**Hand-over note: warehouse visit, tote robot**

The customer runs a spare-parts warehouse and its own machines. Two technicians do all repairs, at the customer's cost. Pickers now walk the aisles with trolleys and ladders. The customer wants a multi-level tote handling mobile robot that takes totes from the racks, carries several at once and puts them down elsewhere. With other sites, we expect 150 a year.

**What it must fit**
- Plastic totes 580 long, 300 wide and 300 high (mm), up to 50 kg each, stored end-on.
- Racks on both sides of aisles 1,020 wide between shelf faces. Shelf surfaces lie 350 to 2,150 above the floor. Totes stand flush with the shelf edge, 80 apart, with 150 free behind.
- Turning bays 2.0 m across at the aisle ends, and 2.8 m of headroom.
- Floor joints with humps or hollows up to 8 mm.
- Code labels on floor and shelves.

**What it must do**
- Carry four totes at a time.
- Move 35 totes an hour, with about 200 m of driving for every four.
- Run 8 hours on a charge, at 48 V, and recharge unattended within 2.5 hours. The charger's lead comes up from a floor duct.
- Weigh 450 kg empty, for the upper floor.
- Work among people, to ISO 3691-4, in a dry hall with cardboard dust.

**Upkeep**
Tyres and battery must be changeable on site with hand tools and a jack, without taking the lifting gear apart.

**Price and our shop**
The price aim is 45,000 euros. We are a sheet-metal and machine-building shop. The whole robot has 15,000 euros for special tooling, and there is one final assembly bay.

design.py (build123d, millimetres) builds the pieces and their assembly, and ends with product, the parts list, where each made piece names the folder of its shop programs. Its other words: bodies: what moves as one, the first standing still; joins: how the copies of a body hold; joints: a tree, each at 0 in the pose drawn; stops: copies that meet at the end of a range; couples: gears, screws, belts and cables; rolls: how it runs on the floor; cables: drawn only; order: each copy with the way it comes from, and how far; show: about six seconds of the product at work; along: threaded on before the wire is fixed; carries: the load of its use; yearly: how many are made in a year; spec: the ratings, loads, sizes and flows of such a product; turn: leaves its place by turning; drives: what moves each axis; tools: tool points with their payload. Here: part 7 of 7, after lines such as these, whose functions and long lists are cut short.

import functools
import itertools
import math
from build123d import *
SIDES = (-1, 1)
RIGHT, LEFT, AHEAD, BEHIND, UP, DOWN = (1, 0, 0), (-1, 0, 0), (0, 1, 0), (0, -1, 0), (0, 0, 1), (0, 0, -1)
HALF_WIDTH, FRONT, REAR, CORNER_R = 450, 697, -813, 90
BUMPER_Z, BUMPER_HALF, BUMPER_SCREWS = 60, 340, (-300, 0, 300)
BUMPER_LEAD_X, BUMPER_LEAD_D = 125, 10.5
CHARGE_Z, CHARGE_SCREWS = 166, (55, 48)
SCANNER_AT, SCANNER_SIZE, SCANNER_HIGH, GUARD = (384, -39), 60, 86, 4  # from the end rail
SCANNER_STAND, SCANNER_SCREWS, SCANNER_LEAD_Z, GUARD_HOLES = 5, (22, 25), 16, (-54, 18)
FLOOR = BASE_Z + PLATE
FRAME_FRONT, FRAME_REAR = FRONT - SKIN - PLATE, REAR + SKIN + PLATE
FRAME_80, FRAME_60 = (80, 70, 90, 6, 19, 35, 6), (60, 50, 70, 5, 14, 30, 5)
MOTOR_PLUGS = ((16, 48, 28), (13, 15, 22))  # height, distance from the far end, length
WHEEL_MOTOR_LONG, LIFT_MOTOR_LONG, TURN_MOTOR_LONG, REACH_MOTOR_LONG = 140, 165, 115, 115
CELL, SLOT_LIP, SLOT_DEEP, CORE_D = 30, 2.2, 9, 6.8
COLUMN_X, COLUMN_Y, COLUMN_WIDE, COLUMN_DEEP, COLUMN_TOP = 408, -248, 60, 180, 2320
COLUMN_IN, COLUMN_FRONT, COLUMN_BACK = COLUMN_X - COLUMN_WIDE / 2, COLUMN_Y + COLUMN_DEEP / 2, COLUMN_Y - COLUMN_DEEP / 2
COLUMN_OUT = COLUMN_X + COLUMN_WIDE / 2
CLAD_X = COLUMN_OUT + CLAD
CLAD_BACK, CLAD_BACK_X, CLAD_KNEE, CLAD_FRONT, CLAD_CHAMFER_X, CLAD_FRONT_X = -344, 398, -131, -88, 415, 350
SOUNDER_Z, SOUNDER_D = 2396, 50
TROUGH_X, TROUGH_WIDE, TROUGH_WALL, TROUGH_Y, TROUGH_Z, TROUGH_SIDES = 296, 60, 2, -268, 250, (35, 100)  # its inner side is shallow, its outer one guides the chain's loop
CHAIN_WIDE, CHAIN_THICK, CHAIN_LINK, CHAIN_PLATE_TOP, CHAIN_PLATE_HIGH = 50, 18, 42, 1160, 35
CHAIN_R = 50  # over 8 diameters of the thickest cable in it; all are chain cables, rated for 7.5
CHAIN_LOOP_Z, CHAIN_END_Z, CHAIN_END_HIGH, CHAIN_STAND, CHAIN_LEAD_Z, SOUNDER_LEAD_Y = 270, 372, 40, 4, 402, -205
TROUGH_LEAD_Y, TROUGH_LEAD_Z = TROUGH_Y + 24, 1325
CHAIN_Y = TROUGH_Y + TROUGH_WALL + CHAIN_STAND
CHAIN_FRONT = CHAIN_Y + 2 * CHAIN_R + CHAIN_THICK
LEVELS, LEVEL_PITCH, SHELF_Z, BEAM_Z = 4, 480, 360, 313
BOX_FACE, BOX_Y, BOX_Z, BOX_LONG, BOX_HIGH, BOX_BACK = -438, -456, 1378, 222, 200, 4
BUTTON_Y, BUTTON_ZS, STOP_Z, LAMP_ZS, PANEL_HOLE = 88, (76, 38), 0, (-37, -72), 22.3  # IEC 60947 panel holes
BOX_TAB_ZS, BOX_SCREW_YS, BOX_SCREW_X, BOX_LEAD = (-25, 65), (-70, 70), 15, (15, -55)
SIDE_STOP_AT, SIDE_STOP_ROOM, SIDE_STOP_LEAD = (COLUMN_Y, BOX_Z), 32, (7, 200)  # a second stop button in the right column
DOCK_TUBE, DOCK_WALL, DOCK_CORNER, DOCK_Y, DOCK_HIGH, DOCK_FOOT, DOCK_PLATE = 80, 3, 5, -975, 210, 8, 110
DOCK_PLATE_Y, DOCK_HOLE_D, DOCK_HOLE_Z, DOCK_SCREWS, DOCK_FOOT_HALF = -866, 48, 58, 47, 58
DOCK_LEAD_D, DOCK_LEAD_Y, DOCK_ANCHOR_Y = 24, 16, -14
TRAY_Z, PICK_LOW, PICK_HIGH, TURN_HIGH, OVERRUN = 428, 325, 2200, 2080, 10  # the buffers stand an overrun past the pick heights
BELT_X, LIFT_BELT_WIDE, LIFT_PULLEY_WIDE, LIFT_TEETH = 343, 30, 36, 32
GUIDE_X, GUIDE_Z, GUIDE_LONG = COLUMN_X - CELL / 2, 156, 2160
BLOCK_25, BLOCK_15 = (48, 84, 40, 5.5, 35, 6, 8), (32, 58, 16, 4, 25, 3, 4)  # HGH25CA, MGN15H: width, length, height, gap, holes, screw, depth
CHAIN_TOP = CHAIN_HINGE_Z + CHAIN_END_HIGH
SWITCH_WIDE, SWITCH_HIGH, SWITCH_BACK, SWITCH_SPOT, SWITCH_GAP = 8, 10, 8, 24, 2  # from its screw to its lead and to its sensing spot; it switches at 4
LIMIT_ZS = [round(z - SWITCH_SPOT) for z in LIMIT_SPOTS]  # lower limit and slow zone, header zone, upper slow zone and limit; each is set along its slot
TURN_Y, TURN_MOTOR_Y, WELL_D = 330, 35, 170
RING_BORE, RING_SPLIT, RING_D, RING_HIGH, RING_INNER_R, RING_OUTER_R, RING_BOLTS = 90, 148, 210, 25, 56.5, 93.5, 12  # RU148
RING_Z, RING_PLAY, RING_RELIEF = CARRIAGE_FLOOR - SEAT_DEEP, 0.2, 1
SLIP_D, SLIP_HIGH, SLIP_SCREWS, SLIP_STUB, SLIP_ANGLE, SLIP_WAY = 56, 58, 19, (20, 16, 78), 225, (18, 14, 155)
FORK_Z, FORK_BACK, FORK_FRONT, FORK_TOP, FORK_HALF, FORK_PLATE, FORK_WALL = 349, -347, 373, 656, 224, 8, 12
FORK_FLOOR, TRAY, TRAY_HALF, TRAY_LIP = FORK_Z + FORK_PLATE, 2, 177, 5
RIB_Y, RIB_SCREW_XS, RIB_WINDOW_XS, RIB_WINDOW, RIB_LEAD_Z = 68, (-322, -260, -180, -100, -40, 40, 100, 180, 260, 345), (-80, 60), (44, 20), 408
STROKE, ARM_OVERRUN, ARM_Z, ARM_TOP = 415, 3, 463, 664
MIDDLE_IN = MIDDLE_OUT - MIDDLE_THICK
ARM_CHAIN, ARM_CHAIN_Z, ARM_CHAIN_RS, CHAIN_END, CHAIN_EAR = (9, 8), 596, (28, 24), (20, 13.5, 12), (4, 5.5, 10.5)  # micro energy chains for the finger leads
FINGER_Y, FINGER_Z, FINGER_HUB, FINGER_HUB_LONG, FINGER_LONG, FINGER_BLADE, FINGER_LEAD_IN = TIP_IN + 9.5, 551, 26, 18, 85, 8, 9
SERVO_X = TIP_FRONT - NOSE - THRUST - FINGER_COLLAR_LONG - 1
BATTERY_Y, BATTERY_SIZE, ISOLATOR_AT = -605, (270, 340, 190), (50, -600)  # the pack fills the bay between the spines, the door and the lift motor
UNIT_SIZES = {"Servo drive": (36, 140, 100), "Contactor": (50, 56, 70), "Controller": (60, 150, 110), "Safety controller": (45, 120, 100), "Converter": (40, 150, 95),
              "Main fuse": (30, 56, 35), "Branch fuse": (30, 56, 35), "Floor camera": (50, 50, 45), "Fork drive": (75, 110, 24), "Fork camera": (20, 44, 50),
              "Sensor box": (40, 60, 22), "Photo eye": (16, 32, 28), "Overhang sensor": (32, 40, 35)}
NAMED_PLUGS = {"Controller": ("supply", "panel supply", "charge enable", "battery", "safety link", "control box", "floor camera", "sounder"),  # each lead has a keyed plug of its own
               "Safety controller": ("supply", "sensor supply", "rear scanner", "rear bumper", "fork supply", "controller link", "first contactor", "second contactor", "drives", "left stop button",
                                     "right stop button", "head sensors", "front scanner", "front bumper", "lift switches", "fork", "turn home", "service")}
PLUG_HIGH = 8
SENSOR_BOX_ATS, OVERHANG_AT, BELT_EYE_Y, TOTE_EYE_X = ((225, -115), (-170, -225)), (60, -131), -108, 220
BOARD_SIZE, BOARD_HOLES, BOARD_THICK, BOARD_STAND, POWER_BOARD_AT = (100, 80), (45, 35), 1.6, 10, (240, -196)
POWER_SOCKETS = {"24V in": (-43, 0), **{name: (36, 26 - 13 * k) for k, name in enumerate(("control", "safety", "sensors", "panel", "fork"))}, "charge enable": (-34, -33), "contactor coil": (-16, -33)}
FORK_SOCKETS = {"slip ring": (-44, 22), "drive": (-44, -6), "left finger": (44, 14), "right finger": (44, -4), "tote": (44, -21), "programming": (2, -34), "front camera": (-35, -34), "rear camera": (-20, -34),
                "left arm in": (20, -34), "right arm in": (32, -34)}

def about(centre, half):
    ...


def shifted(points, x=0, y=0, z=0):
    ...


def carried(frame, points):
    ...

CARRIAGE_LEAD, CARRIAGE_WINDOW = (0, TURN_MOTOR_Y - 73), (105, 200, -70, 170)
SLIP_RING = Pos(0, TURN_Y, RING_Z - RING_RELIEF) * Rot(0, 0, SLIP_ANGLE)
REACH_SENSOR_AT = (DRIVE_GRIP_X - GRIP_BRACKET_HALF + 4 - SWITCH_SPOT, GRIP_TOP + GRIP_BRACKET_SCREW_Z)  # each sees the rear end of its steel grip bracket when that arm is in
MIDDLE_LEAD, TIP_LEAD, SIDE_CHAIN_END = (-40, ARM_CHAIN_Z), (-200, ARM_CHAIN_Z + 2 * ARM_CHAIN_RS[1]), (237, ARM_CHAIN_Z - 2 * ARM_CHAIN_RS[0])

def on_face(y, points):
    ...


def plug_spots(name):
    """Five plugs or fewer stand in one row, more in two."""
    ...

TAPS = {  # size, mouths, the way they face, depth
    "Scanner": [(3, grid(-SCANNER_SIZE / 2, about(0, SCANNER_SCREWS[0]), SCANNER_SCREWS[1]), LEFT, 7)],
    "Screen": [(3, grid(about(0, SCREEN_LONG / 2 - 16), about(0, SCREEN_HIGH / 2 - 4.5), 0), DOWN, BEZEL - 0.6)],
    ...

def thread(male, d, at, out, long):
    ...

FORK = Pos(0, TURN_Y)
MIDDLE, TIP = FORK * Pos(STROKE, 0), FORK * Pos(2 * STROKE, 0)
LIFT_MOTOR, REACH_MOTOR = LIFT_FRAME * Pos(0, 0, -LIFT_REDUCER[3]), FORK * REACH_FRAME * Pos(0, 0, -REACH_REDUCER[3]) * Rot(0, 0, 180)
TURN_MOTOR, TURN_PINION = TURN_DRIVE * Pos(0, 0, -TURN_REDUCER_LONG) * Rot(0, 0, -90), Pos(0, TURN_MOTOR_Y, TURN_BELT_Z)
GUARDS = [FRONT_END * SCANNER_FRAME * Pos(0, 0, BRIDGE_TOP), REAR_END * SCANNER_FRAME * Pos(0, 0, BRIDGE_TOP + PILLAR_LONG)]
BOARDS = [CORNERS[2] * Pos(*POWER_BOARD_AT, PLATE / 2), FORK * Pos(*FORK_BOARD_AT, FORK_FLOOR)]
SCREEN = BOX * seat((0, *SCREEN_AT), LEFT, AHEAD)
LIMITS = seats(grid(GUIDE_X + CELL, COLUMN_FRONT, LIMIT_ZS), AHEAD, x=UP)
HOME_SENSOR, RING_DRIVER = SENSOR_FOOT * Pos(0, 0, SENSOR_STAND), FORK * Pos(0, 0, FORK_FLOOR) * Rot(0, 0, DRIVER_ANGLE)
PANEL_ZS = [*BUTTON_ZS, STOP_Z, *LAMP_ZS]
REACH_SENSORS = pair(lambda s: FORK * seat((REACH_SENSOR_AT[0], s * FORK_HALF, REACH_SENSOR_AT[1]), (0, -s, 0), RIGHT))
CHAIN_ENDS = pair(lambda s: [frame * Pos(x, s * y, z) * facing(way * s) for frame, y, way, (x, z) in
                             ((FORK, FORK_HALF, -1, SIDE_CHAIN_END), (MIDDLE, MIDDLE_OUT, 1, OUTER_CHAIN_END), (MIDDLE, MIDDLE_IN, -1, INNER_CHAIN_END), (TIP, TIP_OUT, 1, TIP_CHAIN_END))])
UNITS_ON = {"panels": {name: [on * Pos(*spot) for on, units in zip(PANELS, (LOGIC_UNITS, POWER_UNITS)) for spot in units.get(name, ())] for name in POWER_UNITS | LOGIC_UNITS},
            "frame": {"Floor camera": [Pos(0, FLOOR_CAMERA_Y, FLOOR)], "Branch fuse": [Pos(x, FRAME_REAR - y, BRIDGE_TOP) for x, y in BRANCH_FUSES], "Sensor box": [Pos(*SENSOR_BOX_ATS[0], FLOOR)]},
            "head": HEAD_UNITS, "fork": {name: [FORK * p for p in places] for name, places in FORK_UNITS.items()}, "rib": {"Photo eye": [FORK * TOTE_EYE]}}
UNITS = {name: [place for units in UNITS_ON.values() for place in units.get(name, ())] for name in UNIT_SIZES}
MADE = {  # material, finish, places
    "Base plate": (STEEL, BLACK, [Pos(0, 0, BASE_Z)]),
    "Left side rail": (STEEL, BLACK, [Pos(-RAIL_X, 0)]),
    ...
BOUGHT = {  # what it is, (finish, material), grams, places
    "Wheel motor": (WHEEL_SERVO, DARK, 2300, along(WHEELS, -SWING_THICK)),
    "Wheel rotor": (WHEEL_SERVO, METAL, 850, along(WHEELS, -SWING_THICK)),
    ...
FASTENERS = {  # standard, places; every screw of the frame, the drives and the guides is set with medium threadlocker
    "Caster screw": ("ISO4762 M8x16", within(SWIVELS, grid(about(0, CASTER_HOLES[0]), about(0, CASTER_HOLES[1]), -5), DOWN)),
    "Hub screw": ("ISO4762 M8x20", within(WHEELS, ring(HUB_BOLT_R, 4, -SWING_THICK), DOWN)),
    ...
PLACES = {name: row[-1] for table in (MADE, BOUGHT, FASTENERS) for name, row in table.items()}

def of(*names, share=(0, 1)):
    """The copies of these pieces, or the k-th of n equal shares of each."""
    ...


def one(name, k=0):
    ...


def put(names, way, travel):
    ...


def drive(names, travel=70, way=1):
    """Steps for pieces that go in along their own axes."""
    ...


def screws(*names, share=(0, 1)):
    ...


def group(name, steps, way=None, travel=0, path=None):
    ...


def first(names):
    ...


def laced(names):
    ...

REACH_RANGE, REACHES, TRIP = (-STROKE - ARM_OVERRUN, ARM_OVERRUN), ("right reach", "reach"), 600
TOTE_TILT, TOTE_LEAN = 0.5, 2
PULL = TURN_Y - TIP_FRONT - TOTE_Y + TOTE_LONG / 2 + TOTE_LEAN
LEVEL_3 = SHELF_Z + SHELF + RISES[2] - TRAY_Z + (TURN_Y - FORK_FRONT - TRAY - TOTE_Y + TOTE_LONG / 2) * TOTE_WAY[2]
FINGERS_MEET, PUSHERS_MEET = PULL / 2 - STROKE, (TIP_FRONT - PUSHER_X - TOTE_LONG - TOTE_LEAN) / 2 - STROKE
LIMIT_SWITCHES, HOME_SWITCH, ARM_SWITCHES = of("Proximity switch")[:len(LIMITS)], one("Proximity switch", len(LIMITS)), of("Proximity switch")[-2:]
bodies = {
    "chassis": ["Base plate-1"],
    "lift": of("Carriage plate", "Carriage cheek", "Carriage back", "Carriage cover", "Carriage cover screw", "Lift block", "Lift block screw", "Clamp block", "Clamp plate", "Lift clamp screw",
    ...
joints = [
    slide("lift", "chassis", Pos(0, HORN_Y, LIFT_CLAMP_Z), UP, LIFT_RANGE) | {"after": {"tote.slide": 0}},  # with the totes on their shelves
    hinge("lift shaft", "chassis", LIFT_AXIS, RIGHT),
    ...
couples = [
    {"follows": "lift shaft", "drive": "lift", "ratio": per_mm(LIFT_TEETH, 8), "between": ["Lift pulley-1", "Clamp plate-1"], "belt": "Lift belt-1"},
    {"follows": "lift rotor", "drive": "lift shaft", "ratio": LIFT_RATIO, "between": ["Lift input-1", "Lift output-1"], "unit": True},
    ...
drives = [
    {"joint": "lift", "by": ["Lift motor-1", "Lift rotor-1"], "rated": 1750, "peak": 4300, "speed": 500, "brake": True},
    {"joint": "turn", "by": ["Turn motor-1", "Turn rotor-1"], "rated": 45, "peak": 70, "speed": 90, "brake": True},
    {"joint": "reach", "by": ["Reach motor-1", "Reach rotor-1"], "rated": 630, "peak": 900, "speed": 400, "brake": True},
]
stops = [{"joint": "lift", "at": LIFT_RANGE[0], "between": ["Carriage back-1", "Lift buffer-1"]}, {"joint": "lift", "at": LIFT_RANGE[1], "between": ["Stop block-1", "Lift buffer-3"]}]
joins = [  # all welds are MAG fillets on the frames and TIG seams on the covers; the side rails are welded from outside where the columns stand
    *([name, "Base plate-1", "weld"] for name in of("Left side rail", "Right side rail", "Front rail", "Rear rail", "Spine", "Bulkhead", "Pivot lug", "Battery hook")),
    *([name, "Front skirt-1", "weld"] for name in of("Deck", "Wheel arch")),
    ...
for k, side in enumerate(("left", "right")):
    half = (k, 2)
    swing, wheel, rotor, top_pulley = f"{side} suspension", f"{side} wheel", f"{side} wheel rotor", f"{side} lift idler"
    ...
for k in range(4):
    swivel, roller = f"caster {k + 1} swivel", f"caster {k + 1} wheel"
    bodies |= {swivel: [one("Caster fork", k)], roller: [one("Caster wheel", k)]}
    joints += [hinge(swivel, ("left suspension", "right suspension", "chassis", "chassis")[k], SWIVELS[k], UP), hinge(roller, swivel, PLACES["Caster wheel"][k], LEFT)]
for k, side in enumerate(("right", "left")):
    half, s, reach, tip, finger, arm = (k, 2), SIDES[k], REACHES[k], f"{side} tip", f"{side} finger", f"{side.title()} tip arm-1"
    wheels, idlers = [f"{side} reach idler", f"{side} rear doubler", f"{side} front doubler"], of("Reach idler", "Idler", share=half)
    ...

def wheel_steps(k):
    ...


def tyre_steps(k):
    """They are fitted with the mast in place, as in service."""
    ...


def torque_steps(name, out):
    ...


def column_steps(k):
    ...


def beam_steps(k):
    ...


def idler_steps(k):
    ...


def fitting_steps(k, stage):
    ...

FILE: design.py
def arm_steps(k):
    """Both belts go on while their pulleys are open from the side; the grips then slide over them sideways."""
    half, inward, outward, s = (k, 2), (0, -SIDES[k], 0), (0, SIDES[k], 0), SIDES[k]
    ledges = [put(one("Lead ledge", 2 * k + i), inward, 30) + screws("Ledge screw", share=(2 * k + i, 4)) for i in range(2)]
    reach_belt = (group(f"idler bracket {k + 1}", first(one("Idler bracket", k)) + screws("Idler bracket nut", share=half), UP, 80) + screws("Idler bracket screw", share=half)
                  + put(of("Reach idler", "Reach idler hub", share=half), UP, 60) + laced([one("Reach belt", k)]) + screws("Reach idler screw", "Reach idler nut", share=half))
    grip = first(one("Grip bracket", k)) + put(one("Drive grip", k), DOWN, 30) + screws("Drive grip screw", share=half)
    plate = (first(("Right side plate-1", "Left side plate-1")[k]) + put(one("Middle rail", k), inward, 30) + screws("Middle rail screw", share=half)
             + put(of("Arm block", share=(2 * k, 4)), RIGHT, 320) + fitting_steps(k, 0) + ledges[0] + put(ARM_SWITCHES[k], inward, 30) + screws("Reach switch screw", share=half))
    middle = (first(one("Middle arm", k)) + put(one("Tip rail", k), inward, 30) + screws("Tip rail screw", share=half) + put(of("Arm block", share=(2 * k + 1, 4)), RIGHT, 280)
              + fitting_steps(k, 1) + [step for i in range(2) for step in put(of("Idler", "Idler hub", share=(2 * k + i, 4)), inward, 30)] + screws("Idler washer", "Idler screw", share=half) + laced([one("Doubling belt", k)])
              + group(f"grip {k + 1}", grip, outward, 40) + screws("Grip bracket screw", share=half) + ledges[1] + put(one("Middle grommet", k), outward, 20))
    anchor = first(one("Belt anchor", k)) + put(one("Belt grip", 2 * k), UP, 30) + screws("Anchor grip screw", share=half)
    tip = (first(("Right tip arm-1", "Left tip arm-1")[k]) + [{"put": [one(name, k)], "path": [[-travel, 0, 0], [0, -s * 30, 0]]} for name, travel in (("Finger bush", 16), ("Finger pivot", 37))]
           + [{"put": of("Finger servo", "Finger servo output", share=half), "path": [[-8, 0, 0], [0, -s * 30, 0]]}] + screws("Servo screw", "Finger set screw", share=half)
           + put(one("Finger", k), RIGHT, 30) + put(one("Finger pin", k), UP, 40) + fitting_steps(k, 2)
           + put(one("Belt grip", 2 * k + 1), outward, 30) + screws("Tip grip screw", share=half) + put(one("Tip grommet", k), inward, 30))
    return (reach_belt + group(f"side plate {k + 1}", plate, outward, 40) + screws("Side plate screw", share=half)
            + group(f"middle arm {k + 1}", middle, path=[[0, -s * 45, 0], [0, 0, 300]]) + screws("Middle block screw", share=half)
            + group(f"anchor {k + 1}", anchor, path=[[0, -s * 60, 0], [0, 0, 300]]) + screws("Anchor screw", share=half)
            + group(f"tip arm {k + 1}", tip, inward, 40) + screws("Tip block screw", share=half)
            + put(one("Tip cover", k), inward, 20) + screws("Tip cover screw", share=half) + put(one("Pusher", k), LEFT, 100) + screws("Pusher screw", share=half))


def shelf_steps(k):
    level = (k, LEVELS)
    steps = first(one("Shelf", k)) + drive(of("Shelf stud", share=level), 20, -1) + put(of("Shelf guide", share=level), UP, 30) + screws("Shelf guide screw", share=level)
    return group(f"shelf {k + 1}", steps + put(of("Shelf bearer", share=level), DOWN, 40) + screws("Shelf nut", share=level), BEHIND, 700)


def board_steps(k):
    return drive(of("Board post", share=(k, 2))) + put(("Power board-1", "Fork board-1")[k], UP, 200) + screws("Board screw", share=(k, 2))


def motor_steps(name):
    return drive(of(f"{name} motor", f"{name} rotor"), 60, -1) + screws(f"{name} motor screw")


def scanner_steps(k):
    return group(f"scanner {k + 1}", first(one("Scanner guard", k)) + put(one("Scanner", k), GUARDS[k].x_axis.direction, 80) + screws("Scanner screw", share=(k, 2)), UP, 200)


frame_steps = (first("Base plate-1") + put(of("Pivot lug", "Battery hook"), UP, 100) + put(of("Spine"), UP, 150) + put(of("Bulkhead"), UP, 250) + put("Left side rail-1", LEFT, 40) + put("Right side rail-1", RIGHT, 40)
               + put("Front rail-1", AHEAD, 40) + put("Rear rail-1", BEHIND, 40) + put(of("Corner plate", "Caster bridge"), UP, 200))
lift_drive_steps = (first("Lift shaft-1") + put("Lift key-1", UP, 20) + put(of("Lift reducer", "Lift input", "Lift output"), RIGHT, 460) + torque_steps("Lift", RIGHT) + motor_steps("Lift")
                    + [step for k in range(2) for step in put(of("Pillow block", "Pillow ring", share=(k, 2)), (SIDES[k], 0, 0), 110)] + screws("Pillow set screw") + put(of("Pulley key"), UP, 20)
                    + put("Lift pulley-1", LEFT, 50) + put("Lift pulley-2", RIGHT, 50) + screws("Pulley set screw"))
portal_steps = (column_steps(0) + [step for k in range(LEVELS + 1) for step in beam_steps(k)] + group("right column", column_steps(1), RIGHT, 60) + screws("Beam screw") + drive(of("Trough post"))
                + put(of("Left chain trough", "Right chain trough"), AHEAD, 200) + screws("Trough screw") + drive(of("Trough grommet", "Column grommet"), 20) + put(of("Drag chain"), AHEAD, 200) + put(of("Chain plate"), BEHIND, 30) + screws("Chain screw"))
head_steps = (first("Head plate-1") + put(of("Pillar")[2:], UP, 30) + drive(of("Pillar screw")[4:]) + put(of("Stop bar"), DOWN, 30) + screws("Stop bar screw") + drive(of("Lift buffer", share=(1, 2)))
              + put(["Sensor box-2", "Overhang sensor-1", "Photo eye-1", "Photo eye-2"], UP, 40) + screws("Head unit screw"))
front_cover_steps = first("Front skirt-1") + put(of("Wheel arch"), UP, 160) + put("Deck-1", UP, 160) + put(of("Arch cheek"), UP, 160)
turn_drive_steps = (first(of("Turn reducer", "Turn input", "Turn output")) + motor_steps("Turn") + put("Turn mount-1", UP, 40) + screws("Turn reducer screw") + put("Turn pinion-1", UP, 30) + screws("Pinion set screw"))
carriage_steps = (first("Carriage plate-1") + put("Carriage back-1", BEHIND, 30) + put("Carriage cheek-1", LEFT, 30) + put("Carriage cheek-2", RIGHT, 30) + put(of("Stop block"), BEHIND, 30)
                  + put(of("Slip ring stator", "Slip ring rotor"), UP, 60) + screws("Slip ring screw") + put(of("Turn outer ring", "Turn inner ring"), UP, 100)
                  + screws("Ring screw") + put(of("Turn stop"), UP, 60) + screws("Turn stop screw") + put("Sensor spacer-1", UP, 100) + put(HOME_SWITCH, UP, 100)
                  + screws("Home switch screw") + put(of("Carriage grommet", "Mount spacer"), UP, 60) + group("turn drive", turn_drive_steps, UP, 250)
                  + screws("Mount screw") + put("Turn pulley-1", UP, 80) + laced(["Turn belt-1"]) + put("Carriage cover-1", UP, 200) + screws("Carriage cover screw")
                  + put(of("Chain holder"), BEHIND, 30) + screws("Chain holder screw"))
reach_drive_steps = (first("Reach shaft-1") + put("Reach key-1", UP, 20) + put(of("Reach reducer", "Reach input", "Reach output"), AHEAD, 180) + torque_steps("Reach", AHEAD) + motor_steps("Reach")
                     + [step for k in range(2) for names in (("Reach bearing inner", "Reach bearing outer"), ("Bearing block",)) for step in put(of(*names, share=(k, 2)), (0, SIDES[k], 0), 60)]
                     + put(of("Reach pulley key"), UP, 20) + drive(of("Reach pulley"), 40) + screws("Reach set screw"))
fork_steps = (first("Fork base-1") + screws("Stop dog") + group("right rib", first("Fork rib-1") + put("Photo eye-3", AHEAD, 30) + screws("Tote eye screw"), UP, 100) + put("Fork rib-2", UP, 100) + screws("Rib screw")
              + group("reach drive", reach_drive_steps, UP, 100) + screws("Bearing block screw", "Reach post screw") + drive(["Collar screw-2"]) + put(of("Fork drive", "Fork camera"), UP, 100)
              + screws("Fork unit screw") + put("Fork wall-1", LEFT, 30) + put("Fork wall-2", RIGHT, 30) + screws("Wall screw") + board_steps(1) + arm_steps(0) + arm_steps(1))
box_steps = (first("Control box-1") + put("Box grommet-1", AHEAD, 20) + put("Screen-1", LEFT, 50) + screws("Screen screw") + put([*of("Button", "Lamp"), "Stop button-1"], LEFT, 60) + put(of("Ring nut")[:5], RIGHT, 90))
dock_steps = (first("Dock foot-1") + put("Dock post-1", UP, 30) + put("Dock cap-1", UP, 30) + put("Dock arm-1", AHEAD, 30) + put("Dock plate-1", AHEAD, 30) + put("Dock brush-1", AHEAD, 30) + screws("Dock screw"))

order = [
    *frame_steps,
    *put(of("Rocker post"), UP, 120), *screws("Rocker post screw"), *put(of("Rebound pad")[:2], UP, 60), *wheel_steps(0), *wheel_steps(1), *put(of("Pivot clip"), UP, 60),
    *put(of("Rebound pad")[2:], UP, 40), *put(of("Rebound washer"), UP, 40), *screws("Rebound screw"),
    *(step for k in range(4) for step in put(of("Caster plate", "Caster fork", "Caster wheel", share=(k, 4)), DOWN, 120)), *screws("Caster screw"),
    *put(of("Pillow pad"), UP, 250), *group("lift drive", lift_drive_steps, UP, 300), *put(of("Pillow washer"), UP, 100), *screws("Pillow screw", "Lift post screw"), *drive(["Collar screw-1"]),
    *put(of("Buffer post") + of("Pillar")[:2], UP, 250), *drive(of("Pillar screw")[:4]), *drive(of("Lift buffer", share=(0, 2))),
    *put(of("Panel spacer"), UP, 250), *put(of("Logic panel", "Power panel"), UP, 250), *screws("Panel screw"), *put([*of(*UNITS_ON["panels"], "Floor camera", "Branch fuse"), "Sensor box-1"], UP, 250), *screws("Unit screw", "Frame unit screw"),
    *board_steps(0), *scanner_steps(0), *screws("Front guard screw", "Front guard nut"),
    *group("portal", portal_steps, UP, 300), *screws("Column foot screw"), *put(of("Column shim"), UP, 200), *screws("Column side screw"),
    *group("head", head_steps, UP, 180), *screws("Head screw"), *drive(of("Inner stud", "Outer stud"), 120), *drive(of("Stud nut", share=(0, 3)), 100), *drive(of("Stud nut", share=(1, 3))),
    *idler_steps(0), *idler_steps(1), *drive(of("Stud nut", share=(2, 3))), *laced(of("Lift belt")), *tyre_steps(0), *tyre_steps(1),
    *group("front cover", front_cover_steps, path=[[0, 0, 240], [0, 400, 0]]), *screws("Front cover screw"),
    *put("Middle lid-1", BEHIND, 700), *screws("Middle lid screw"),
    *group("carriage", carriage_steps, path=[[0, 0, 150], [0, 200, 0]]), *screws("Lift block screw"), *put("Switch vane-1", RIGHT, 40), *screws("Vane screw"),
    # Each belt end is laid in its plate and let down with it.
    *(step for name in ("Clamp block", "Clamp plate") for k in range(2) for step in put(of(name)[k::2], UP, 300)), *screws("Lift clamp screw"),
    *group("fork", fork_steps, UP, 40), *screws("Fork screw"), *put("Ring driver-1", UP, 100), *screws("Ring driver screw"), *put("Tray-1", UP, 300), *put(of("Tote guide"), UP, 300), *screws("Tray screw"),
    *put(of("Rack post"), UP, 200), *put(of("Post nut"), UP, 1600), *screws("Post screw"),
    *(step for k in range(LEVELS) for step in shelf_steps(k)), *screws("Bearer screw"), *put(of("Rack rail"), BEHIND, 260), *screws("Rack rail screw", "Bearer end screw"),
    {"put": of("Bearer end nut"), "path": [[0, 15, 0], [0, 0, -28], [0, -300, 0]]},
    *put("Lift prop-1", LEFT, 60), *put("Lift prop-2", RIGHT, 60), *screws("Prop screw"),
    *put("Control box back-1", LEFT, 120), *screws("Box back screw"),
    *put("Left column cover-1", LEFT, 120), *group("right cover", first("Right column cover-1") + put("Stop button-2", RIGHT, 60) + put("Ring nut-7", LEFT, 60), RIGHT, 120), *screws("Column cover screw"),
    *(step for k in range(2) for step in group(f"wing bracket {k + 1}", first(one("Wing bracket", k)) + screws("Bracket nut", share=(k, 2)), UP, 120)), *screws("Wing bracket screw"),
    *group("fascia", first("Header fascia-1") + put("Sounder-1", AHEAD, 60) + put("Ring nut-6", BEHIND, 50), AHEAD, 80), *screws("Fascia screw"),
    *put("Header cap-1", UP, 60), *screws("Cap screw"), *put("Header back-1", BEHIND, 40), *screws("Header screw"),
    *group("control box", box_steps, LEFT, 100), *screws("Box screw"),
    # The battery and the covers over the electrics go on last, so they also come off with mast and rack in place.
    *put("Battery-1", BEHIND, 440), *screws("Battery screw"), *put("Battery door-1", BEHIND, 40), *screws("Door screw"),
    *put("Left vent cover-1", LEFT, 300), *put("Right vent cover-1", RIGHT, 300), *screws("Vent cover screw"),
    *group("rear cover", first("Rear skirt-1") + put("Rear lid-1", UP, 30) + screws("Lid nut"), BEHIND, 300), *screws("Rear cover screw"),
    *put("Post foot-1", LEFT, 40), *put("Post foot-2", RIGHT, 40), *screws("Post foot screw"), *scanner_steps(1), *screws("Rear guard screw"),
    *put("Bumper rail-1", AHEAD, 30), *put("Bumper rail-2", BEHIND, 30), *screws("Bumper screw"), *put("Bumper-1", AHEAD, 30), *put("Bumper-2", BEHIND, 30),
    *put("Charging head-1", BEHIND, 40), *screws("Charging head screw"),
    *put(of("Tote"), UP, 30), *group("charger", dock_steps, BEHIND, 100),
]

EXTRA_THREADS = {"Lift buffer": [thread(True, 6, (0, 0, 0), UP, 10)], "Arm buffer": [thread(True, 3, (0, 0, 0), UP, 4.5)], "Board post": [thread(True, 3, (0, 0, 0), UP, 6)],
                 "Trough post": [thread(True, 5, (0, 0, 0), UP, 7)], "Ring nut": [thread(False, 22, (0, 0, 5), UP, 5)],
                 **{name: [thread(True, 22, (0, 0, 0), UP, 16)] for name in ("Button", "Stop button", "Lamp", "Sounder")},
                 **{name: [thread(False, d, (0, 0, -0.5), UP, 7.5)] for name, d in (("Slot nut M8", 8), ("Slot nut M6", 6), ("Slot nut M4", 4), ("Cover nut", 5), ("Trough nut", 5), ("Box nut", 5), ("Post nut", 5))}}


def bought(name, what, look, grams, _):
    threads = [thread(False, d, p, out, deep) for d, points, out, deep in TAPS.get(name, ()) for p in points] + EXTRA_THREADS.get(name, [])
    more = {"Tote": {"prop": True}, "Idler circlip": {"flexible": True}}.get(name, {})
    return {"bought": what, "finish": look[0], "material": look[1]} | ({"grams": grams} if grams else {}) | ({"threads": threads} if threads else {}) | more


pieces = ({name: {"folder": name.lower().replace(" ", "_"), "material": material, "finish": finish} for name, (material, finish, _) in MADE.items()}
          | {name: bought(name, *row) for name, row in BOUGHT.items()} | {name: {"bought": what} for name, (what, _) in FASTENERS.items()})


def plug(name, k, copy=0):
    x, y = plug_spots(name)[0][NAMED_PLUGS[name].index(k) if name in NAMED_PLUGS else k]
    return (UNITS[name][copy] * Pos(x, y, UNIT_SIZES[name][2] + PLUG_HIGH)).position


def safety(name):
    return plug("Safety controller", name)


def socket(k, name):
    x, y = (POWER_SOCKETS, FORK_SOCKETS)[k][name]
    return (BOARDS[k] * Pos(x, y, BOARD_STAND + BOARD_THICK)).position


def rising(start, z):
    """Out of a plug that looks up, to height z."""
    return [start, (start.X, start.Y, z)]


def falling(end, z):
    return rising(end, z)[::-1]


def motor_plug(motor, frame, long, k, far):
    """Into a motor's power and brake plug (0) or its encoder plug (1), from so far out."""
    x, z = frame[0] / 2 + MOTOR_PLUGS[k][0], MOTOR_PLUGS[k][1] - long
    return carried(motor, [(x + far, 0, z), (x, 0, z)])


def lead(d, *runs, colour="black"):
    """A cable along runs of (body, corners); a plain list of corners lies on the chassis. Its bends have a radius of over three diameters, or a corner's fourth number."""
    corners = [(body, Vector(*tuple(p)[:3]), (*p, 3.2 * d)[3]) for run in runs for body, points in [run if isinstance(run[0], str) else ("chassis", run)] for p in points]
    spans = [b[1] - a[1] for a, b in zip(corners, corners[1:])]
    through = [(*corners[0][:2], spans[0])]
    for k, (body, corner, radius) in enumerate(corners[1:-1]):
        a, b = spans[k:k + 2]
        cut = min(radius * math.tan(math.radians(a.get_angle(b)) / 2) + 0.5, a.length * (0.49 if k else 0.98), b.length * (0.49 if k < len(spans) - 2 else 0.98))
        through += [(body, corner - a.normalized() * cut, a), (body, corner + b.normalized() * cut, b)]
    through.append((*corners[-1][:2], spans[-1]))
    return {"d": d, "finish": f"{colour} rubber", "through": [[body, [round(v, 1) for v in p], [round(v, 3) for v in way.normalized()]] for body, p, way in through]}


def jumper(d, start, end, z, via=(), body="chassis", colour="black"):
    return lead(d, (body, [*rising(start, z), *((x, y, z) for x, y in via), *falling(end, z)]), colour=colour)


def through_chain(s, k):
    """Up beside a column, in at the trough's side hole, round the drag chain, then inward past the stop block, over the carriage's back and under its cover.
    k runs from 0 to 1 across the cables that lie side by side."""
    x, back, front, low, apart = s * (TROUGH_X - 11 + 22 * k), CHAIN_Y + CHAIN_THICK / 2, CHAIN_FRONT - CHAIN_THICK / 2, CHAIN_LOOP_Z - CHAIN_R, 14 * k - 7
    outside, (y, z) = s * (BELT_X + 21 * k), (at + 5 * turn(math.radians(270 * k)) for at, turn in ((TROUGH_LEAD_Y, math.cos), (TROUGH_LEAD_Z, math.sin)))
    over = [(255, front, CHAIN_LEAD_Z + apart), (229, -128, 385 + apart), (229, -95, 372 + apart), (239 + apart, -55, OVER_CARRIAGE), (238 + apart, -10, OVER_CARRIAGE)]
    return ([(outside, y, 205), (outside, y, z), (x, y, z), (x, back, CHAIN_TOP), (x, back, low, CHAIN_R), (x, front, low, CHAIN_R)],
            ("lift", [(x, front, CHAIN_END_Z), (x, front, CHAIN_LEAD_Z + apart), *((s * u, v, w) for u, v, w in over)]))


def down_the_mast(k):
    """From the header down the left trough, out of its side hole and through the bulkhead."""
    x, y, z, lane = 6 * k - 3 - TROUGH_X, TROUGH_LEAD_Y + 5 - 10 * k, TROUGH_LEAD_Z + 5.5, -256 - 6 * k
    return [(x, SOUNDER_LEAD_Y, SOUNDER_Z), (x, SOUNDER_LEAD_Y, COLUMN_TOP - 45), (x, y, COLUMN_TOP - 110), (x, y, z), (-372, y, z), (-372, lane, TROUGH_LEAD_Z - 60), (-372, lane, 185),
            (6 * k - 335, -330, 185), (6 * k - 335, -375, 185)]


def turn_motor_lead(k):
    """Down through the grommet in the carriage plate."""
    (x, y), (_, end) = (CARRIAGE_LEAD[0] + 4.5 - 9 * k, CARRIAGE_LEAD[1]), motor_plug(TURN_MOTOR, FRAME_60, TURN_MOTOR_LONG, k, 1)
    z = OVER_CARRIAGE - 5 + 9 * k
    return lead((6, 5)[k], [*rising(plug("Servo drive", 4 - k, 3), 200), (330 + 12 * k, -320, 200)], *through_chain(1, k),
                ("lift", [(200, 20, z), (110, y, z), (x, y, z), (x, y, end[2]), (x, *end[1:])]), colour=("orange", "green")[k])


def into_slip_ring(k):
    """Along the slot under the turn bearing, to the slip ring's fixed half."""
    aside, low = 5.5 * (k - 1), -3.2
    return "lift", [(6 * k - 230, 120, 304), *carried(SLIP_RING, [(180, aside, 16), (RING_D / 2 + 12, aside, low), (SLIP_D / 2 - 2, aside, low)])]

def on_fork(*points):
    """Points (x, y) at the height of the ribs' cable ways, or (x, y, z)."""
    return carried(FORK, [(*p, RIB_LEAD_Z)[:3] for p in points])


def from_board(name):
    return rising(socket(1, name), RIB_LEAD_Z)


def wheel_lead(side, k):
    s, drive_plug, lane = SIDES[side], plug("Servo drive", 4 - k, 1 + side), 181 - 12 * k
    window_x, (out, end) = 262 + 30 * side + 14 * k, motor_plug(PLACES["Wheel motor"][side], FRAME_80, WHEEL_MOTOR_LONG, k, 72 - 30 * k)
    across = [] if side else [(150, -305 + 12 * k, 200), (-120, -305 + 12 * k, 200)]
    return lead((9, 6)[k], [*rising(drive_plug, 200), (window_x, -330, 200), *across, (s * lane, -235, 139), (s * lane, 60, 139), (s * lane, out[1], 105)],
                (("left suspension", "right suspension")[side], [out, end]), colour=("orange", "green")[k])


def arm_chain(k, stage):
    """The way of a micro energy chain, from its bracket on the ledge round its loop to the bracket on the next stage, as two runs."""
    s, way, radius, side = SIDES[k], SIDES[stage], ARM_CHAIN_RS[stage], ("right", "left")[k]
    y, (start, end) = s * ((FORK_HALF, MIDDLE_IN)[stage] - BLOCK_15[2] / 2), (CHAIN_ENDS[4 * k + 2 * stage + i].position for i in range(2))
    centre, cut = ARM_LOOP_XS[stage] + stage * STROKE, radius * math.tan(math.radians(22.5))
    lower = [(start.X, start.Z), (centre + way * cut, start.Z), (centre + way * radius, start.Z + radius - cut)]
    upper = [(centre + way * radius, end.Z - radius + cut), (centre + way * cut, end.Z), (end.X, end.Z)]
    return [(body, on_face(TURN_Y + y, points)) for body, points in zip(("turn", REACHES[k], f"{side} tip")[stage:], (lower, upper))]


def finger_lead(k):
    """It runs in an energy chain in each gap between the stages, and is gripped in their end brackets."""
    s, side, (tip_x, tip_z), low = SIDES[k], ("right", "left")[k], TIP_LEAD, SIDE_CHAIN_END[1]
    outer, inner, pocket = s * (FORK_HALF - BLOCK_15[2] / 2), s * (MIDDLE_IN - BLOCK_15[2] / 2), s * FINGER_Y
    across = [(60, -95, 414), (60, 95, 414), (200, 100, 414)] if k else []
    fixed = on_fork(*across, (310, s * 150, 395), (330, s * 170, 385), (330, outer, 385), (330, outer, low))
    tip = [(tip_x, inner, tip_z), (tip_x, pocket, tip_z), (SERVO_X - 80, pocket, tip_z), (SERVO_X - 80, pocket, FINGER_Z + 8), (SERVO_X - 34, pocket, FINGER_Z + 8)]
    return lead(3, ("turn", from_board(f"{side} finger") + fixed), *arm_chain(k, 0), (REACHES[k], carried(MIDDLE, on_face(outer, [MIDDLE_LEAD]) + on_face(inner, [MIDDLE_LEAD]))),
                *arm_chain(k, 1), (f"{side} tip", carried(TIP, tip)))


def arm_switch_lead(k):
    """Under the reach belt, and along the foot of the side plate."""
    s, low = SIDES[k], FORK_FLOOR + 3
    across = [(RIB_WINDOW_XS[0] + 8, y) for y in about(0, 100)] if k else []
    way = on_fork(*across, (-50, s * 150, 375), (-50, s * 178, low), (-75, s * (FORK_HALF - SWITCH_HIGH / 2), low))
    return lead(3, ("turn", from_board(("right arm in", "left arm in")[k]) + way + switch_lead(REACH_SENSORS[k], (0, s * (low - REACH_SENSOR_AT[1]), 0))), colour="grey")


def limit_lead(k):
    """Down the column's front beside the switches and the vane, and inward to the sensor box."""
    end, x, y, z = LIMIT_ENDS[k], COLUMN_OUT - 4, COLUMN_FRONT + 4 + 3.5 * k, 116 + 4 * k
    past_the_others = [end - Vector(0, 0, 5), (x, end.Y - 1, end.Z - 15), (x, y, end.Z - 35), (x, y, LIMIT_ENDS[0].Z - 3)] if k else []
    return lead(3, [end, *past_the_others, (end.X, y, z), (end.X, -95, z), (270, -95, z), *falling(plug("Sensor box", k + 1), z)], colour="grey")


def forward_lane(k):
    """Back along the left spine from the front of the frame, and over the bulkhead."""
    x = -162 - 9 * k
    return [(x, 330 - 50 * k, 125), (x, -215, 125), (x, -330, 222 + 7 * k), (x, -375, 222 + 7 * k)]


def switch_lead(switch, aside):
    """Into the back of a proximity switch, from one side."""
    behind = (-SWITCH_BACK - 13, 0, SWITCH_HIGH / 2)
    return carried(switch, [*shifted([behind], *aside), behind, (-SWITCH_BACK, 0, SWITCH_HIGH / 2)])


def scanner_lead(k):
    return carried(GUARDS[k], [(-SCANNER_SIZE / 2 - x, 0, SCANNER_STAND + SCANNER_LEAD_Z) for x in (0, 50)])


BATTERY_PLUG = [Vector(x, BATTERY_Y - BATTERY_SIZE[1] / 2 + 50, FLOOR + BATTERY_SIZE[2] + 9) for x in (-48, -62, -34)]  # plus, signals, minus
BEHIND_BATTERY, SPINE_WAY_Z, OVER_CARRIAGE, ARM_LOOP_XS, ROTOR_TOP = FRAME_REAR + 18, 100, 322, (120, 265), RING_Z - RING_RELIEF + SLIP_STUB[2]
PLUS, MINUS = Vector(0, -4.5), Vector(0, 4.5)  # the two poles of a drive's supply plug
PANEL_BACKS = [Vector(BOX_FACE + 40, BOX_Y + BUTTON_Y, BOX_Z + z) for z in PANEL_ZS]
LIMIT_ENDS = [Vector(GUIDE_X + CELL, COLUMN_FRONT + SWITCH_HIGH / 2, z - SWITCH_BACK) for z in LIMIT_ZS]
BOX_SLOT = (BOX_FACE + BOX_LEAD[0], COLUMN_BACK + 4)

# Supply rails:
#   48 V, 100 A: battery of 65 Ah, main fuse, contactors 2 and 3 in series, then drives 1 to 4 in a chain. Three branch fuses guard the thinner leads:
#     50 A to contactor 1 and the charging head, 10 A to the converter, and 20 A, behind the contactors, through the slip ring to the fork drive.
#   24 V, 10 A: converter, power board, and from its fuses the controller, safety controller, sensors, control box, fork board and the coil of contactor 1.
#     Each contactor's coil takes 0.5 A to close, and its economiser then holds it on 2 W.
#   7.4 V, 3 A and 3.3 V: made on the fork board for the finger servos and its own logic.
# Motors, each with an orange cable for power and brake and a green one for its encoder; each drive opens its motor's brake on 48 V and holds it open on half of that:
#   lift on drive 1, left wheel on 2, right wheel on 3 (60 A peak each), turn on 4 through the right drag chain, telescope on the fork drive (30 A peak each).
#   The finger servos hang on the fork board.
#   The left drag chain carries the fork's 48 V in two single cores of 2.5 mm2, the turn's home switch, and one cable of eight cores: 24 V, its return, CAN, both stop channels and both arms' switches.
# Stop circuit: the safety controller has a plug for each of both stop buttons, both scanners, both bumpers, the turn's home switch, the fork's cable and two sensor boxes.
#   One box gathers the lift's five switches, all worked by the vane; that of the header zone stays on from tray height 2080 to the upper buffer, and forbids turning.
#   The other box, in the header, gathers the eye on each lift belt and the sensor that looks down past the shelves for a tote that stands out.
#   The robot drives, and the fork turns, only with both arms in; the lift runs at 100 mm/s in its slow zones or with an arm out, and stops for a slack belt or a tote in its way.
#   At a stop the drives first brake on a ramp (category 1), the wheels at 1.5 m/s2. After 1 s, or at once at a lift limit, the safety controller opens contactors 2 and 3 and both torque-off channels,
#   so the brakes close. The fork board passes both channels on to the fork drive, and either of them cuts the fingers' 7.4 V.
# The controller takes the battery's signals, floor camera and sounder, and by its own cable the screen, on which buttons and lamps hang. There is no fan.
# Red leads are single plus cores, and black single cores carry their return; every other cable holds its own return. Cable ties are left off
cables = [
    lead(8, [BATTERY_PLUG[0], BATTERY_PLUG[0] + Vector(0, 205), (-160, -505, 247), (-160, -455, 239), (-160, -392, 240), *falling(plug("Main fuse", 1), 240)], colour="red"),
    lead(8, [BATTERY_PLUG[2], BATTERY_PLUG[2] + Vector(0, 210), (135, -515, 249), *falling(plug("Servo drive", 0) + MINUS, 236)]),
    lead(4, [BATTERY_PLUG[1], BATTERY_PLUG[1] + Vector(0, 190), (-160, -525, 247), *falling(plug("Controller", "battery"), 241)], colour="violet"),
    jumper(8, plug("Main fuse", 0), plug("Contactor", 0, 1), 252, [(-300, -440), (150, -440), (320, -540)], colour="red"),
    jumper(8, plug("Contactor", 2, 1), plug("Contactor", 0, 2), 175, colour="red"),
    jumper(8, plug("Contactor", 2, 2), plug("Servo drive", 0, 3) + PLUS, 228, colour="red"),
    *(jumper(7, plug("Servo drive", 0, k) + pole, plug("Servo drive", 0, k + 1) + pole, 200, colour=colour) for k in range(3) for pole, colour in ((PLUS, "red"), (MINUS, "black"))),
    jumper(7, plug("Contactor", 0, 1) + PLUS, plug("Branch fuse", 0), 222, [(388, -625)], colour="red"),
    jumper(5, plug("Branch fuse", 0) + MINUS, plug("Branch fuse", 0, 1) + MINUS, 190, colour="red"),
    jumper(4, plug("Servo drive", 0) + MINUS, plug("Branch fuse", 0, 1) + PLUS, 210),
    jumper(8, plug("Servo drive", 0, 3), plug("Branch fuse", 0, 2), 238),
    jumper(6, plug("Branch fuse", 1), plug("Contactor", 2), 258, [(165, -478), (-300, -478)], colour="red"),
    lead(6, [(0, REAR + 18, CHARGE_Z + 14), (0, BEHIND_BATTERY, CHARGE_Z + 20), (-10, BEHIND_BATTERY, 254), (-170, BEHIND_BATTERY, 254), (-200, -690, 244), (-270, -535, 236), *falling(plug("Contactor", 0), 215)], colour="red"),
    lead(6, [(0, REAR + 18, CHARGE_Z - 14), (-12, BEHIND_BATTERY, CHARGE_Z - 8), (BATTERY_PLUG[2].X, BEHIND_BATTERY - 6, BATTERY_PLUG[2].Z), BATTERY_PLUG[2] - Vector(0, 35)]),
    jumper(6, plug("Branch fuse", 1, 1), plug("Converter", 1), 250, [(185, -455), (-150, -455)]),
    jumper(5, plug("Converter", 0), socket(0, "24V in"), 200),
    *(jumper(4, socket(0, name), end, 200 + 5 * k) for k, (name, end) in enumerate((
        ("control", plug("Controller", "supply")), ("safety", safety("supply")), ("sensors", safety("sensor supply")), ("panel", plug("Controller", "panel supply")),
        ("fork", safety("fork supply")), ("charge enable", plug("Controller", "charge enable")), ("contactor coil", plug("Contactor", 1))))),
    jumper(5, plug("Controller", "safety link"), safety("controller link"), 200, colour="violet"),
    jumper(6, safety("drives"), plug("Servo drive", 1), 214, [(-170, -455), (-150, -420), (160, -420)], colour="violet"),
    *(jumper(5, plug("Servo drive", 2, k), plug("Servo drive", 1, k + 1), 192, colour="violet") for k in range(3)),
    *(jumper(4, safety(name), plug("Contactor", 1, 1 + k), 220, [(-150, -430 + 6 * k), (150, -425 + 6 * k), (360, -425 + 6 * k)][:3 - k]) for k, name in enumerate(("first contactor", "second contactor"))),
    *(wheel_lead(side, k) for side in range(2) for k in range(2)),
    *(lead(d, [*rising(plug("Servo drive", 4 - k), 200), (out[0], out[1], 200), out, end], colour=colour)
      for k, (d, colour) in enumerate(((9, "orange"), (6, "green"))) for out, end in [motor_plug(LIFT_MOTOR, FRAME_80, LIFT_MOTOR_LONG, k, 40)]),
    *(turn_motor_lead(k) for k in range(2)),
    *(lead(5, [*rising(plug("Branch fuse", 1, 2) + pole, 241), (180 + 6 * k, -420, 241), (150 + 6 * k, -325 + 6 * k, 241), (-300, -325 + 6 * k, 225)], *through_chain(-1, k / 3), into_slip_ring(k), colour=colour)
      for k, (pole, colour) in enumerate(((PLUS, "red"), (MINUS, "black")))),
    lead(6, [*rising(safety("fork"), 199), (-305, -320, 196)], *through_chain(-1, 1), into_slip_ring(2), colour="violet"),
    lead(3, [*rising(safety("turn home"), 208), (-300, -320, 208)], *through_chain(-1, 2 / 3), ("lift", [(-210, 440, 300), *switch_lead(HOME_SENSOR, (0, -40, -8))]), colour="grey"),
    lead(8, ("turn", [*on_fork((3, 3, ROTOR_TOP), (3, 3), (72, 35), (72, 100), (110, 104, 416)), *falling(plug("Fork drive", 0), 416)])),
    lead(6, ("turn", [*on_fork((-3, -3, ROTOR_TOP), (-3, -3), (44, -35), (44, -90)), *from_board("slip ring")[::-1]]), colour="violet"),
    lead(4, ("turn", [*from_board("drive"), *on_fork((52, -100, 402), (52, 95, 402)), *falling(plug("Fork drive", 1), RIB_LEAD_Z)]), colour="violet"),
    *(lead(d, ("turn", [*rising(plug("Fork drive", 3 - k), 412), *on_fork((20 + 30 * k, 165, 402)), (out[0] + 50, out[1], out[2] + 7 - 14 * k), out, end]), colour=colour)
      for k, (d, colour) in enumerate(((6, "orange"), (5, "green"))) for out, end in [motor_plug(REACH_MOTOR, FRAME_60, REACH_MOTOR_LONG, k, 20)]),
    *(lead(3, ("turn", [*from_board(name), *on_fork(*via), plug("Fork camera", 0, k) + Vector(0, -18, -4), plug("Fork camera", 0, k) + Vector(0, -9, -4)]), colour="grey")
      for k, (name, via) in enumerate((("rear camera", [(-88, -100), (-88, -45), (-280, -45, 411)]), ("front camera", [(68, -95, 402), (68, -20, 402), (260, -5, 402), (320, -40, 411)])))),
    lead(3, ("turn", [*from_board("tote"), *on_fork((76, -95), (76, -40), (100, -12), (TOTE_EYE_X, -12)), plug("Photo eye", 0, 2)]), colour="grey"),
    *(cable(k) for cable in (arm_switch_lead, finger_lead) for k in range(2)),
    *(lead(ARM_CHAIN[1], *arm_chain(k, stage)) for k in range(2) for stage in range(2)),
    lead(5, [*scanner_lead(0), (240, 585, 136), (215, 440, 136), (200, 370, SPINE_WAY_Z), (-185, 370, SPINE_WAY_Z), *forward_lane(0), *falling(safety("front scanner"), 222)], colour="grey"),
    lead(4, [(BUMPER_LEAD_X, FRONT + 6, BUMPER_Z), (BUMPER_LEAD_X, FRAME_FRONT - 40, BUMPER_Z), (-100, 385, SPINE_WAY_Z - 10), (-180, 380, SPINE_WAY_Z - 10), *forward_lane(1), *falling(safety("front bumper"), 229)], colour="grey"),
    lead(5, [*rising(plug("Floor camera", 0), 130), (-100, 240, SPINE_WAY_Z), (-180, 240, SPINE_WAY_Z), (-182, 160, 125), *forward_lane(2)[1:], *falling(plug("Controller", "floor camera"), 236)], colour="grey"),
    lead(5, [*scanner_lead(1), (-305, -640, 240), *falling(safety("rear scanner"), 240)], colour="grey"),
    lead(4, [(BUMPER_LEAD_X, REAR - 6, BUMPER_Z), (BUMPER_LEAD_X, BEHIND_BATTERY + 3, BUMPER_Z), (BUMPER_LEAD_X - 40, BEHIND_BATTERY + 3, 120), (-125, BEHIND_BATTERY + 3, 120), (-140, BEHIND_BATTERY + 3, 190), (-175, -740, 190),
             *falling(safety("rear bumper"), 192)], colour="grey"),
    *(limit_lead(k) for k in range(len(LIMITS))),
    lead(5, [*rising(plug("Sensor box", 0), 128), (200, -215, 128), (130, -270, 185), (-290, -300, 185), (-290, -380, 190), *falling(safety("lift switches"), 192)], colour="grey"),
    *(jumper(3, plug("Photo eye", 0, k), plug("Sensor box", 4 + k, 1), SOUNDER_Z - 10, [(s * 270, -112), (s * 265, -195)], colour="grey") for k, s in enumerate(SIDES)),
    jumper(3, plug("Overhang sensor", 0), plug("Sensor box", 3, 1), SOUNDER_Z - 5, [(60, -225)], colour="grey"),
    lead(4, [*rising(plug("Sensor box", 0, 1), SOUNDER_Z), *down_the_mast(1), *falling(safety("head sensors"), 199)], colour="grey"),
    lead(4, [(0, CLAD_FRONT - 40, SOUNDER_Z), (0, CLAD_FRONT - 70, SOUNDER_Z), *down_the_mast(0), *falling(plug("Controller", "sounder"), 205)], colour="grey"),
    lead(4, [(CLAD_X - 34, SIDE_STOP_AT[0], SIDE_STOP_AT[1] - 10), *((x, SIDE_STOP_AT[0], SIDE_STOP_LEAD[1]) for x in (CLAD_X - 34, 360)), (345, -285, 193), (-275, -292, 193), (-275, -380, 196),
             *falling(safety("right stop button"), 196)], colour="yellow"),
    lead(4, [*rising(safety("left stop button"), 244), (-395, -390, 244), (BOX_SLOT[0] + 5, -358, 244), *((BOX_SLOT[0] + 5, COLUMN_BACK - 2.2, z) for z in (256, BOX_Z + BOX_LEAD[1])),
             (BOX_SLOT[0] + 5, -392, BOX_Z + BOX_LEAD[1]), (BOX_FACE + 62, -392, BOX_Z - 20), PANEL_BACKS[2] + Vector(22, 0, 0), PANEL_BACKS[2]], colour="yellow"),
    lead(6, [*rising(plug("Controller", "control box"), 250), (-400, -385, 250), (BOX_SLOT[0] - 1, -355, 250), *((BOX_SLOT[0] - 1, BOX_SLOT[1], z) for z in (262, BOX_Z + BOX_LEAD[1])),
             (BOX_SLOT[0] - 1, -402, BOX_Z + BOX_LEAD[1]), (BOX_FACE + 58, -425, BOX_Z - 40), *carried(SCREEN, [(0, 0, -58), (0, 0, -34)])]),
    *(lead(3, [back, back + Vector(14, 0, 0), *carried(SCREEN, [(55, 24 * k - 36, -54), (55, 24 * k - 36, -34)])]) for k, back in enumerate(PANEL_BACKS[:2] + PANEL_BACKS[3:])),
    lead(10, ("floor post", [(0, DOCK_PLATE_Y, CHARGE_Z), (0, DOCK_Y + DOCK_LEAD_Y, CHARGE_Z), (0, DOCK_Y + DOCK_LEAD_Y, DOCK_FOOT / 2)])),  # from the charger, by a duct in the floor
]

product = {
    "name": "Multi-level tote handling mobile robot",
    "yearly": 150,
    "pieces": pieces,
    "bodies": bodies,
    "joins": joins,
    "joints": joints,
    "stops": stops,
    "couples": couples,
    "drives": drives,
    "rolls": {"along": list(AHEAD), "wheels": [["left wheel", "Tread-1"], ["right wheel", "Tread-2"], *([f"caster {k + 1} wheel", one("Caster wheel", k)] for k in range(4))]},
    "tools": [{"on": "Tray-1", "at": [0, TURN_Y, TRAY_Z], "payload_kg": 50}],
    "carries": [{"on": [name], "newtons": 490} for name in of("Shelf", "Tray")],
    "cables": cables,
    "order": order,
    "show": [
        {"move": {"reach": -STROKE}, "seconds": 0.7},
        {"move": {"roll": TRIP, "floor post": TRIP, "lift": LEVEL_3, "turn": -90, "left finger": 90, "right finger": 90}, "seconds": 1.2},
        {"move": {"reach": FINGERS_MEET + 6}, "seconds": 0.7},
        {"move": {"left finger": 0, "right finger": 0, "reach": FINGERS_MEET, "tote.turn": TOTE_TILT}, "seconds": 0.35},
        {"move": {"reach": -STROKE, "tote.slide": PULL}, "seconds": 0.7},
        {"move": {"tote.turn": 0}, "seconds": 0.15},
        {"move": {"reach": PUSHERS_MEET, "tote.turn": TOTE_TILT}, "seconds": 0.15},
        {"move": {"reach": PUSHERS_MEET + PULL / 2, "tote.slide": 0}, "seconds": 0.7},
        {"move": {"left finger": 90, "right finger": 90, "tote.turn": 0}, "seconds": 0.3},
        {"move": {"reach": -STROKE}, "seconds": 0.7},
        {"move": {"turn": -180}, "seconds": 0.7},
        {"move": {"lift": PICK_HIGH - TRAY_Z, "reach": 0}, "seconds": 1.2},
    ],
    "spec": {"grams": 450000, "volts": 48, "run_hours": 8},
}
